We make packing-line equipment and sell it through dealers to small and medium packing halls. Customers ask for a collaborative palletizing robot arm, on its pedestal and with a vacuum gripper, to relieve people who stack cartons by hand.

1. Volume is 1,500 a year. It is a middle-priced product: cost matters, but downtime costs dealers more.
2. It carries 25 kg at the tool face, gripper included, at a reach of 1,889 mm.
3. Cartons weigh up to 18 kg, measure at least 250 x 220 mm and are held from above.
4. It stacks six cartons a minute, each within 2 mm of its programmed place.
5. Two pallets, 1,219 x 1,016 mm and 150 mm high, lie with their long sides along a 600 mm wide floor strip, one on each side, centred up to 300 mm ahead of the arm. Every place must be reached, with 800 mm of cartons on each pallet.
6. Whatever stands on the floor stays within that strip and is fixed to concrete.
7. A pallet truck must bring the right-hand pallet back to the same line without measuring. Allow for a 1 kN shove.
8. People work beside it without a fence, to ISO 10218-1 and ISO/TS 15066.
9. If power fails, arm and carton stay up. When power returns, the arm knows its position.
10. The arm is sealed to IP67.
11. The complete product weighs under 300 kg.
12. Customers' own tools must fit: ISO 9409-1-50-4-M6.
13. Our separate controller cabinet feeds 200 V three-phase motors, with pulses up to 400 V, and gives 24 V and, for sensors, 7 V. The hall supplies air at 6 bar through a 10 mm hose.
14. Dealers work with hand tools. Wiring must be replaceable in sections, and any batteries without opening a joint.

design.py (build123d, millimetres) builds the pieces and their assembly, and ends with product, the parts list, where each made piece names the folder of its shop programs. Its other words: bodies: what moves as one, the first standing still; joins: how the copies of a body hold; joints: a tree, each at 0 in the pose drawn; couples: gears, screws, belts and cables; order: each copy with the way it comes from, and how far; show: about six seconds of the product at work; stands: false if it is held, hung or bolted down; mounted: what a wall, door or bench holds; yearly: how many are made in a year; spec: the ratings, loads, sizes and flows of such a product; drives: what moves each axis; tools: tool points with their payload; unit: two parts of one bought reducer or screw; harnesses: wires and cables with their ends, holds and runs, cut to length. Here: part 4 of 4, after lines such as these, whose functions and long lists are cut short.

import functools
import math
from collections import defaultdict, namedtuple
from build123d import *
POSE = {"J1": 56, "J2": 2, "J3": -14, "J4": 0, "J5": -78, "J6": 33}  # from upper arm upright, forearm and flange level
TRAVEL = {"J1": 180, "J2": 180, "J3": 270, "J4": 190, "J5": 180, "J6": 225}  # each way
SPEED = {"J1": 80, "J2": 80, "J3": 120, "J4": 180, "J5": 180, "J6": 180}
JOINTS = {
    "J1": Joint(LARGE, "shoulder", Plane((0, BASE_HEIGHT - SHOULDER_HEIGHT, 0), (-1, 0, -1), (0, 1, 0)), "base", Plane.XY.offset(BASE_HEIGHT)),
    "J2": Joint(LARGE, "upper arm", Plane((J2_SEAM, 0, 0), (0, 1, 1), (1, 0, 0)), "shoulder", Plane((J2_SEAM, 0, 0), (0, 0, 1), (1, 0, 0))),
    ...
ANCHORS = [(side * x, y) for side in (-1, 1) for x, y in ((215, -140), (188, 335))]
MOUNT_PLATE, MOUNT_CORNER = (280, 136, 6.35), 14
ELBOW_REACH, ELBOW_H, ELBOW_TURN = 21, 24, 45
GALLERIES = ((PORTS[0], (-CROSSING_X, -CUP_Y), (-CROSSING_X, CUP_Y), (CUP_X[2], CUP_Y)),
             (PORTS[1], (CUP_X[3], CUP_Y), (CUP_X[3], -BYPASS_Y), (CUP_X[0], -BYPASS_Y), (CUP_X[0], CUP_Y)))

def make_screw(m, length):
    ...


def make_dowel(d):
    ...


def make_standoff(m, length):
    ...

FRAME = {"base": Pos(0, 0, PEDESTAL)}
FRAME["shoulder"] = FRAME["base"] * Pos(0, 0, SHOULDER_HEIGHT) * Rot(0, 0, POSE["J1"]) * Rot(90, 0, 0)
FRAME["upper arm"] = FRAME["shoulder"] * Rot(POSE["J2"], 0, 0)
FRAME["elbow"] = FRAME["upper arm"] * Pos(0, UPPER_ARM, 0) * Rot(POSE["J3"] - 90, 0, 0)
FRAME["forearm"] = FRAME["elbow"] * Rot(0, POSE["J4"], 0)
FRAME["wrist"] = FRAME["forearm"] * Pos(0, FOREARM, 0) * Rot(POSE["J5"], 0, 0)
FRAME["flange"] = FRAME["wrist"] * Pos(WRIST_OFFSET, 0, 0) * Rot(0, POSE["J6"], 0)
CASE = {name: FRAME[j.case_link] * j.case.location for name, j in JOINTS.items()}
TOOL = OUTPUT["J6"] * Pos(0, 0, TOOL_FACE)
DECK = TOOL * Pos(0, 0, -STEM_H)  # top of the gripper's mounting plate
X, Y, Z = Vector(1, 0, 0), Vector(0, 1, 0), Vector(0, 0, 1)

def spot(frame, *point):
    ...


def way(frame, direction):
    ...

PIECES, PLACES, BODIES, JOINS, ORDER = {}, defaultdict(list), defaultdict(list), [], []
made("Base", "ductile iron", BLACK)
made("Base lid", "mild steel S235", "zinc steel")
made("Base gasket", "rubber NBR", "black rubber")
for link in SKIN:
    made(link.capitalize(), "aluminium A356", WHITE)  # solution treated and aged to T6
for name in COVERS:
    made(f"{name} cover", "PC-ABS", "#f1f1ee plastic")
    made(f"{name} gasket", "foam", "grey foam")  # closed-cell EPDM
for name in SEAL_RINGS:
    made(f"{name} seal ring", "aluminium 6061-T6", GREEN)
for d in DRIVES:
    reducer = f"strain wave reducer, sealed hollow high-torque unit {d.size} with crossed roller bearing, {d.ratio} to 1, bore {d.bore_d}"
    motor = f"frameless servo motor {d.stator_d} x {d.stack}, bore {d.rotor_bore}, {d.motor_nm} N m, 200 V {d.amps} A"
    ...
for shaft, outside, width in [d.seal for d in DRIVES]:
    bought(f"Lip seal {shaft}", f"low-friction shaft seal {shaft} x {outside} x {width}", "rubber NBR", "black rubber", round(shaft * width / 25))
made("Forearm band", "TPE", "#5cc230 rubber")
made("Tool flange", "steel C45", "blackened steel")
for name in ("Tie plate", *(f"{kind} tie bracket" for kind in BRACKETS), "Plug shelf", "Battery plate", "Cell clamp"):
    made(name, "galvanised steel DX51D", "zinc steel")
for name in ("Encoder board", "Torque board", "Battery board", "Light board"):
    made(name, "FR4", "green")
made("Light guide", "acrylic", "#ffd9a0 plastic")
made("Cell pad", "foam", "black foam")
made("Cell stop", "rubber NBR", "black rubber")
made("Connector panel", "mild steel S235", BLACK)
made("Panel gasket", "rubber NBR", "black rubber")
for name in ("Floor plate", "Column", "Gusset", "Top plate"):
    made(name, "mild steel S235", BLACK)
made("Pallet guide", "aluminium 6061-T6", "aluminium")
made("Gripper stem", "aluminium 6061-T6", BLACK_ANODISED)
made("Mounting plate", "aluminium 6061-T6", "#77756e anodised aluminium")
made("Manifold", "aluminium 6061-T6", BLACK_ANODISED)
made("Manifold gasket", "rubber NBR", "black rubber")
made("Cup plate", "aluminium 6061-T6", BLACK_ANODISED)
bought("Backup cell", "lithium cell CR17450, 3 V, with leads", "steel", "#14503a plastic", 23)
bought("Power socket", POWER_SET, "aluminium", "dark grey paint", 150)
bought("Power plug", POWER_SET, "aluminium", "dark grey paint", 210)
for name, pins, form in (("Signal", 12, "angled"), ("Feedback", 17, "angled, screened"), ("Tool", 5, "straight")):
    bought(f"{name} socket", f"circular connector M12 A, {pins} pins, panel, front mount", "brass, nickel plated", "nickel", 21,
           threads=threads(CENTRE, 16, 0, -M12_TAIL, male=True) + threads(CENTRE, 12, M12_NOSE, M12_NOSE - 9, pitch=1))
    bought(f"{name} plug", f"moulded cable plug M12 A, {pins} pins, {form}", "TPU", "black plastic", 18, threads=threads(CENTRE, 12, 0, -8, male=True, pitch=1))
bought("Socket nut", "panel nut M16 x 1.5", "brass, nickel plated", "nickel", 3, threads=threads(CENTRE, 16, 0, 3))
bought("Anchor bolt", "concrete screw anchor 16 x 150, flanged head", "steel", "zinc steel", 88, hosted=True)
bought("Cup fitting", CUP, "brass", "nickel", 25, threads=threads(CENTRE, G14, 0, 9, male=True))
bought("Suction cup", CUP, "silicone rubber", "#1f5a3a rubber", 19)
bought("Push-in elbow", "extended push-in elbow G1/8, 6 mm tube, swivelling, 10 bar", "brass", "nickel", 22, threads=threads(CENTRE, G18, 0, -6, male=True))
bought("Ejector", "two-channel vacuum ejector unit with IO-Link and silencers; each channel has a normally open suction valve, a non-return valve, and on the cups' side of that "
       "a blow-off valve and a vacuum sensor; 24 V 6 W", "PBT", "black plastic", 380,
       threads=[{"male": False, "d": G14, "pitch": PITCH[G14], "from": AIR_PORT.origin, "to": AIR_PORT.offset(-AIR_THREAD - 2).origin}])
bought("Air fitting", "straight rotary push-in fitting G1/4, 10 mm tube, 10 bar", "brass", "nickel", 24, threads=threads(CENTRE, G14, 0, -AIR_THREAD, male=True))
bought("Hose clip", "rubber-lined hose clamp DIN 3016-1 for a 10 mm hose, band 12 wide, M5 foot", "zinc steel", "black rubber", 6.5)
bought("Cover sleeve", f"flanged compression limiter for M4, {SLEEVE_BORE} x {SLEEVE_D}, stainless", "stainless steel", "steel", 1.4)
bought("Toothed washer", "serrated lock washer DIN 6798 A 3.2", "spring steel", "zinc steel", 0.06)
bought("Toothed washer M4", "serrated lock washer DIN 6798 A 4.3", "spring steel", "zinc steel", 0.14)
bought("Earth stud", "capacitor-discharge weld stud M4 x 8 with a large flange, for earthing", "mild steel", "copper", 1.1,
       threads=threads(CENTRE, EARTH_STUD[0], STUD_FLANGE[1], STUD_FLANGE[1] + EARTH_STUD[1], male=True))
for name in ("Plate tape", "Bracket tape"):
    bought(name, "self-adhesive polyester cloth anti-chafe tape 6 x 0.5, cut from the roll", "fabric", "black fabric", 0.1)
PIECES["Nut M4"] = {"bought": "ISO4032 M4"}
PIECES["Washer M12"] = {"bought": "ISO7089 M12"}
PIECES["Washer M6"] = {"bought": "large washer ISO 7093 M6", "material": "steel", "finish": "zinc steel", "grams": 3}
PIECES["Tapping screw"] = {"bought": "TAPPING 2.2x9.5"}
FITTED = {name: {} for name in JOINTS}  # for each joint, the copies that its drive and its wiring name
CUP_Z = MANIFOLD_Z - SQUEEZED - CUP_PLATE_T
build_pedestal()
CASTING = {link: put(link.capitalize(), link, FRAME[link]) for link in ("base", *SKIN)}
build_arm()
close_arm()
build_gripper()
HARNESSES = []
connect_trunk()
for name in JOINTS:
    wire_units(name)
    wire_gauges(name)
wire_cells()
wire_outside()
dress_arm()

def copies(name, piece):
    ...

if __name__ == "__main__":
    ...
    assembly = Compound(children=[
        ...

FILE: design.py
        *copies("Dowel 8", make_dowel(8)),  # Dowel 8
        *copies("Screw M2.5x5", make_screw(2.5, 5)),  # Screw M2.5x5
        *copies("Screw M3x5", make_screw(3, 5)),  # Screw M3x5
        *copies("Screw M3x6", make_screw(3, 6)),  # Screw M3x6
        *copies("Screw M3x8", make_screw(3, 8)),  # Screw M3x8
        *copies("Screw M3x10", make_screw(3, 10)),  # Screw M3x10
        *copies("Screw M3x16", make_screw(3, 16)),  # Screw M3x16
        *copies("Screw M3x25", make_screw(3, 25)),  # Screw M3x25
        *copies("Screw M4x8", make_screw(4, 8)),  # Screw M4x8
        *copies("Screw M4x10", make_screw(4, 10)),  # Screw M4x10
        *copies("Screw M4x12", make_screw(4, 12)),  # Screw M4x12
        *copies("Screw M4x16", make_screw(4, 16)),  # Screw M4x16
        *copies("Screw M4x20", make_screw(4, 20)),  # Screw M4x20
        *copies("Screw M5x10", make_screw(5, 10)),  # Screw M5x10
        *copies("Screw M5x12", make_screw(5, 12)),  # Screw M5x12
        *copies("Screw M5x16", make_screw(5, 16)),  # Screw M5x16
        *copies("Screw M5x25", make_screw(5, 25)),  # Screw M5x25
        *copies("Screw M5x30", make_screw(5, 30)),  # Screw M5x30
        *copies("Screw M5x50", make_screw(5, 50)),  # Screw M5x50
        *copies("Screw M6x10", make_screw(6, 10)),  # Screw M6x10
        *copies("Screw M6x20", make_screw(6, 20)),  # Screw M6x20
        *copies("Screw M6x25", make_screw(6, 25)),  # Screw M6x25
        *copies("Screw M6x30", make_screw(6, 30)),  # Screw M6x30
        *copies("Screw M6x35", make_screw(6, 35)),  # Screw M6x35
        *copies("Screw M8x25", make_screw(8, 25)),  # Screw M8x25
        *copies("Screw M8x35", make_screw(8, 35)),  # Screw M8x35
        *copies("Screw M8x50", make_screw(8, 50)),  # Screw M8x50
        *copies("Screw M8x65", make_screw(8, 65)),  # Screw M8x65
        *copies("Screw M10x30", make_screw(10, 30)),  # Screw M10x30
        *copies("Screw M12x45", make_screw(12, 45)),  # Screw M12x45
        *copies("Standoff M2.5x5", make_standoff(2.5, 5)),  # Standoff M2.5x5
        *copies("Standoff M2.5x10", make_standoff(2.5, 10)),  # Standoff M2.5x10
        *copies("Standoff M3x25", make_standoff(3, 25)),  # Standoff M3x25
        *copies("Standoff M4x30", make_standoff(4, 30)),  # Standoff M4x30
    ])


def go(seconds, *angles):
    return {"move": {name: angle - POSE[name] for name, angle in zip(JOINTS, angles)}, "seconds": seconds}


ARM_KG, PEDESTAL_KG, GRIPPER_KG = 135, 120, 5

product = {
    "name": "Collaborative palletizing robot arm, 25 kg, on a pedestal with a vacuum gripper",
    "yearly": 1500,
    "pieces": PIECES,
    "bodies": BODIES,
    "joins": JOINS,
    "joints": [  # the ranges are the arm's own; the controller's zones keep it off the floor, and the gripper off the arm
        *({"name": name, "type": "hinge", "on": on, "moves": moves, "at": CASE[name].position, "axis": way(FRAME[moves], axis),
           "range": [-TRAVEL[name] - POSE[name], TRAVEL[name] - POSE[name]]}
          for name, on, moves, axis in zip(JOINTS, FRAME, list(FRAME)[1:], (Y, X, X, Y, X, Y))),
        *({"name": f"{name} rotor", "type": "hinge", "on": j.case_link, "moves": f"{name} rotor", "at": spot(CASE[name], 0, 0, j.drive.z_bearing), "axis": way(CASE[name], Z)}
          for name, j in JOINTS.items())],
    "couples": [{"follows": f"{name} rotor", "drive": name, "ratio": sense * j.drive.ratio, "between": FITTED[name]["Wave generator"] + FITTED[name]["Reducer output"], "unit": True}
                for (name, j), sense in zip(JOINTS.items(), (1, 1, -1, 1, 1, 1))],  # each rotor turns against its reducer's output
    "drives": [{"joint": name, "by": FITTED[name]["Stator"] + FITTED[name]["Rotor"], "rated": j.drive.rated, "peak": j.drive.peak, "speed": SPEED[name], "brake": True}
               for name, j in JOINTS.items()],
    "tools": [{"on": "Tool flange-1", "at": TOOL.position, "payload_kg": 25}],
    "harnesses": HARNESSES,
    "order": ORDER,
    "show": [
        go(1.1, 3, -30, 3, 0, -63, 93),
        go(0.5, 3, -46, -6, 0, -38, 93),
        go(0.3, 3, -46, -6, 0, -38, 93),
        go(0.5, 3, -30, 3, 0, -63, 93),
        go(1.6, -70, -28, -20, 0, -42, -82),
        go(1, -70, -75, -13, 0, -2, -160),
        go(0.3, -70, -75, -13, 0, -2, -160),
        go(1, -23, -25, -4, 40, -61, -67),
        go(1.6, *POSE.values())],
    "stands": False,
    "mounted": ["Floor plate-1", *(f"Anchor bolt-{k + 1}" for k in range(len(ANCHORS)))],
    "spec": {"grams": 1000 * (ARM_KG + PEDESTAL_KG + GRIPPER_KG), "ip": 67, "mates": [["Tool flange-1", "PCD 50"]],
             # The ejector draws the cups down to 0.8 bar below the room's air
             "flows": [{"of": "air", "bar": 0.8, "in": spot(DECK, *cup, CUP_Z - 10), "out": spot(DECK, *port, ELBOW_H - MOUNT_PLATE[2]), "bore": 4} for port, *_, cup in GALLERIES]},
}
